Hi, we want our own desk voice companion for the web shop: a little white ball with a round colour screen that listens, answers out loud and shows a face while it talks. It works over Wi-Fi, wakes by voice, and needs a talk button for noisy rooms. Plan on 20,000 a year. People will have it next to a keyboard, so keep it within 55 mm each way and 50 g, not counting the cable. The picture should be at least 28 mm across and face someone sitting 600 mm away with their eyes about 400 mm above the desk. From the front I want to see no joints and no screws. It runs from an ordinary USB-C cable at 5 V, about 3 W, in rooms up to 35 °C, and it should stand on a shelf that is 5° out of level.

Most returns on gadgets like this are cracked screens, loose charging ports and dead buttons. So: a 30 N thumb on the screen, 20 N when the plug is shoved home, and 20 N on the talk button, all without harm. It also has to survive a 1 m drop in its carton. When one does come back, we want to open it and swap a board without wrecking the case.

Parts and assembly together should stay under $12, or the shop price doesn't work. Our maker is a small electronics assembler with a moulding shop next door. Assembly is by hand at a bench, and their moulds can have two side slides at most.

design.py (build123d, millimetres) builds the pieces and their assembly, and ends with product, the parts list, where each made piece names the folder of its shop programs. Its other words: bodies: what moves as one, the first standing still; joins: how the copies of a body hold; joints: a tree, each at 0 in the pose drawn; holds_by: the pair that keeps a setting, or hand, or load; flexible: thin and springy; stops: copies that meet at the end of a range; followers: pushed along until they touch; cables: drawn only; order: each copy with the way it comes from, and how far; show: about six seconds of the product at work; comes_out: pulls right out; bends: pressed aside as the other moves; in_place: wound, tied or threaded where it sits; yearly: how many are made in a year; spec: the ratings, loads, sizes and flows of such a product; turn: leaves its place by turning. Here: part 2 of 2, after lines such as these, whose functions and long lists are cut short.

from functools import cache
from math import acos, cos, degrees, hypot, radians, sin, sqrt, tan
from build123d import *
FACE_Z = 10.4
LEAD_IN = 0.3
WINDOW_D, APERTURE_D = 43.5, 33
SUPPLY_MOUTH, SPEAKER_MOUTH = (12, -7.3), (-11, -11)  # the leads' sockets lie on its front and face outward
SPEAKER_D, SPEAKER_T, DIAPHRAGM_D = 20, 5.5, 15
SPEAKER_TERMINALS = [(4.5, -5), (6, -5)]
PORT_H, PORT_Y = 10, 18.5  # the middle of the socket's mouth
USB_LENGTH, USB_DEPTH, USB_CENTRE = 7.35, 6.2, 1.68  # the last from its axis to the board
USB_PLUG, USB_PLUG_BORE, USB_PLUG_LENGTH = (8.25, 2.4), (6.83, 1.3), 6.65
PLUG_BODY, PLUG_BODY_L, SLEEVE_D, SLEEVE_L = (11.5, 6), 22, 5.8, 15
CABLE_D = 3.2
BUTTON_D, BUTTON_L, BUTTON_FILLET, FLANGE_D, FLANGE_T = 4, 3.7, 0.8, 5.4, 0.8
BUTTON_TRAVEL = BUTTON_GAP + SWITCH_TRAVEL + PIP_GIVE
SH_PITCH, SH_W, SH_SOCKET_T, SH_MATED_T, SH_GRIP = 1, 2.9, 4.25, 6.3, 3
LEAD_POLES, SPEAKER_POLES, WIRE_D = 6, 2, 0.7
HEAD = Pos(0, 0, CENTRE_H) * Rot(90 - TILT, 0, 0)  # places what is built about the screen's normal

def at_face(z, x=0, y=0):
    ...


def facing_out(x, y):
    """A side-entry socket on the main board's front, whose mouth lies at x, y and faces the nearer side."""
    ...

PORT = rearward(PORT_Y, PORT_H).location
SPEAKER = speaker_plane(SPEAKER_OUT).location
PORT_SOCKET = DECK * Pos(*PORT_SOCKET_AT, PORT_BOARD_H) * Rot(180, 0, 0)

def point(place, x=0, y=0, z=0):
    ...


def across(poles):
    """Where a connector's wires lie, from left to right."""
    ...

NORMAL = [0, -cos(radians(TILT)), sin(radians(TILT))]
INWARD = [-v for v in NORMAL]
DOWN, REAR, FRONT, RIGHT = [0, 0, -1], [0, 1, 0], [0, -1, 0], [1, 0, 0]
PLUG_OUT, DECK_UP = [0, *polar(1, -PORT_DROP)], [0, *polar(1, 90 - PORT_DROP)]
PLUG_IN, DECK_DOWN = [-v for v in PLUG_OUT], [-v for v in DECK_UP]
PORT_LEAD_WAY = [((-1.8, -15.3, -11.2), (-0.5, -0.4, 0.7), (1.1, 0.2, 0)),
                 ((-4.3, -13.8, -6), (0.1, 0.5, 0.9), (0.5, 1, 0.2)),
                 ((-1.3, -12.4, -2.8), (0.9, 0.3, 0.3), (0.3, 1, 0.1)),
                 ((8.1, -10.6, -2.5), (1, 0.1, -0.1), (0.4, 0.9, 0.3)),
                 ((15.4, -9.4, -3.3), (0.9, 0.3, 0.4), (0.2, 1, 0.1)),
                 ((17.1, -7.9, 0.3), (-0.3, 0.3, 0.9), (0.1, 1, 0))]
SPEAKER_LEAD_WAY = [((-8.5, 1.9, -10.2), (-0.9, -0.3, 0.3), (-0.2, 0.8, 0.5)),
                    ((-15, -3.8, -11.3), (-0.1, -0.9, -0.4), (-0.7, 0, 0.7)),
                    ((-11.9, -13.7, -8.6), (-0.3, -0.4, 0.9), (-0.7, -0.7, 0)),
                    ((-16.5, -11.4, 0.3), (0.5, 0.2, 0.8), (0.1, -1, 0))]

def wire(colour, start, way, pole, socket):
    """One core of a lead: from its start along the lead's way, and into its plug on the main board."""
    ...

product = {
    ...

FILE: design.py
    # Rails: 5 V, 1 A at most, from the USB cable through the port board's 1.1 A resettable fuse and the port lead (5 V twice, D+, D-, ground twice).
    #   3.3 V, 2 A, from the main board's TLV62569 step-down converter, for the ESP32-S3, the codec, the microphone and the panel.
    # Speaker: the NS4150B amplifier on 5 V, 0.5 A peak, through two ferrites and the two-core lead; the controller mutes it.
    # Panel: SPI from the controller, and the backlight (40 mA) from a MOSFET, through the flex.
    # Microphone: soldered to the main board, into the ES8311 codec.
    # Talk switch: soldered to the main board, to the controller's boot pin.
    # There are no motors and no stop button: unplugging stops it.
    "cables": [
        {"d": CABLE_D, "finish": "#e6e4e8 plastic", "through": [
            ["plug", point(PORT, z=USB_PLUG_LENGTH - USB_DEPTH + PLUG_BODY_L + SLEEVE_L), PLUG_OUT],
            ["plug", [-4.5, 70, 1.8], [-0.7, 1, -0.03]],
            ["plug", [-14.5, 84, CABLE_D / 2], [-0.55, 1, 0]],
            ["plug", [-31, 114, CABLE_D / 2], [-0.65, 1, 0]],
            ["plug", [-58, 152, CABLE_D / 2], [-0.75, 1, 0]]]},
        *[wire(colour, (point(PORT_SOCKET, x, 0, SH_MATED_T), DECK_DOWN), PORT_LEAD_WAY, x, facing_out(*SUPPLY_MOUTH))
          for x, colour in zip(across(LEAD_POLES), ("red", "red", "green", "white", "black", "black"))],
        *[wire(colour, (point(SPEAKER, *terminal, -SPEAKER_T - 0.3), FRONT), SPEAKER_LEAD_WAY, x, facing_out(*SPEAKER_MOUTH))
          for terminal, x, colour in zip(SPEAKER_TERMINALS, across(SPEAKER_POLES), ("red", "black"))],
    ],
    # The shell lies face up in a nest, and all goes in through its face.
    "order": [
        {"put": ["Shell-1"]},
        {"group": "speaker", "steps": [
            {"put": ["Speaker-1"]},
            {"put": ["Speaker gasket-1"], "from": REAR, "travel": 10},
            {"put": ["Speaker mesh-1"], "from": REAR, "travel": 10},
            {"put": ["Speaker tape-1"], "from": REAR, "travel": 10}]},
        {"put": ["@speaker"], "from": NORMAL, "travel": 34},
        {"group": "port", "steps": [
            {"put": ["Port board-1"]},
            {"put": ["USB socket-1", "Lead socket-1"], "from": DECK_DOWN, "travel": 10},
            {"put": ["Lead plug-2"], "from": DECK_DOWN, "travel": 10}]},
        {"put": ["@port"], "path": [[2.5 * v for v in PLUG_IN], [36 * v for v in NORMAL]]},
        {"put": ["Port clamp-1"], "from": NORMAL, "travel": 30},
        {"put": ["Screw-4", "Screw-5"], "from": NORMAL, "travel": 38},
        {"put": ["Button-1"], "path": [[BUTTON_L + LEAD_IN, 0, 0], [20 * v for v in NORMAL]]},
        {"group": "board", "steps": [
            {"put": ["Main board-1"]},
            {"put": ["Radio module-1", "Radio shield-1"], "from": INWARD, "travel": 10},
            {"put": ["Talk switch-1", "Switch stem-1"], "from": INWARD, "travel": 10},
            {"put": ["Microphone-1"], "from": INWARD, "travel": 10},
            {"put": ["Flex socket-1", "Supply socket-1", "Speaker socket-1", "Microphone tape-1"], "from": NORMAL, "travel": 10},
            {"put": ["Microphone mesh-1"], "from": NORMAL, "travel": 10}]},
        {"put": ["@board"], "from": NORMAL, "travel": 20},
        # the leads' free plugs hang over the rim while the board's notches pass them, and are then pushed in from the front, in plain view
        {"put": ["Lead plug-1"], "path": [[SH_GRIP + LEAD_IN, 0, 0], [FACE_Z * v for v in NORMAL]]},
        {"put": ["Speaker plug-1"], "path": [[-SH_GRIP - LEAD_IN, 0, 0], [FACE_Z * v for v in NORMAL]]},
        {"group": "frame", "steps": [
            {"put": ["Carrier-1"]},
            {"put": ["Microphone boot-1"], "from": INWARD, "travel": 10}]},
        {"put": ["@frame"], "from": NORMAL, "travel": 20},
        {"put": ["Screw-1", "Screw-2", "Screw-3"], "from": NORMAL, "travel": 30},
        {"group": "display", "steps": [
            {"put": ["Window-1"]},
            {"put": ["Window tape-1"], "from": INWARD, "travel": 10},
            {"put": ["Display gasket-1"], "from": INWARD, "travel": 10},
            {"put": ["LCD glass-1", "LCD backlight-1"], "from": INWARD, "travel": 10}]},
        # the display stands on the rim at six o'clock while its flex is latched through the carrier's opening, and is then shut like a lid
        {"put": ["@display"], "turn": {"at": point(HEAD, 0, -WINDOW_D / 2, FACE_Z), "axis": RIGHT, "angle": 90}, "from": NORMAL, "travel": 2},
        {"put": ["LCD flex-1"], "in_place": "threaded"},  # it comes bonded to the glass, and bends into its place as the display shuts
        {"put": ["Foot pad-1"], "from": DOWN, "travel": 10},
        {"put": ["USB plug-1", "Plug latch-1", "Plug grip-1"], "from": PLUG_OUT, "travel": 15},
    ],
    "show": [
        {"move": {"unplug": USB_PLUG_LENGTH}, "seconds": 0.8},
        {"move": {"unplug": 0}, "seconds": 1},
        {"light": True, "seconds": 1},
        {"move": {"talk": BUTTON_TRAVEL}, "seconds": 0.6},
        {"move": {"talk": 0}, "seconds": 0.6},
        {"light": True, "seconds": 2},
    ],
    "spec": {
        "grams": 41,
        "size": [50, None, 48.4],
        "volts": 5, "watts": 3,
        "loads": [{"on": "USB socket-1", "newtons": 20, "way": PLUG_IN, "at": [0, PORT_Y, PORT_H]}, {"joint": "talk", "newtons": 20},
                  {"on": "Window-1", "newtons": 30, "way": INWARD, "at": point(at_face(FACE_Z))}],
    },
}
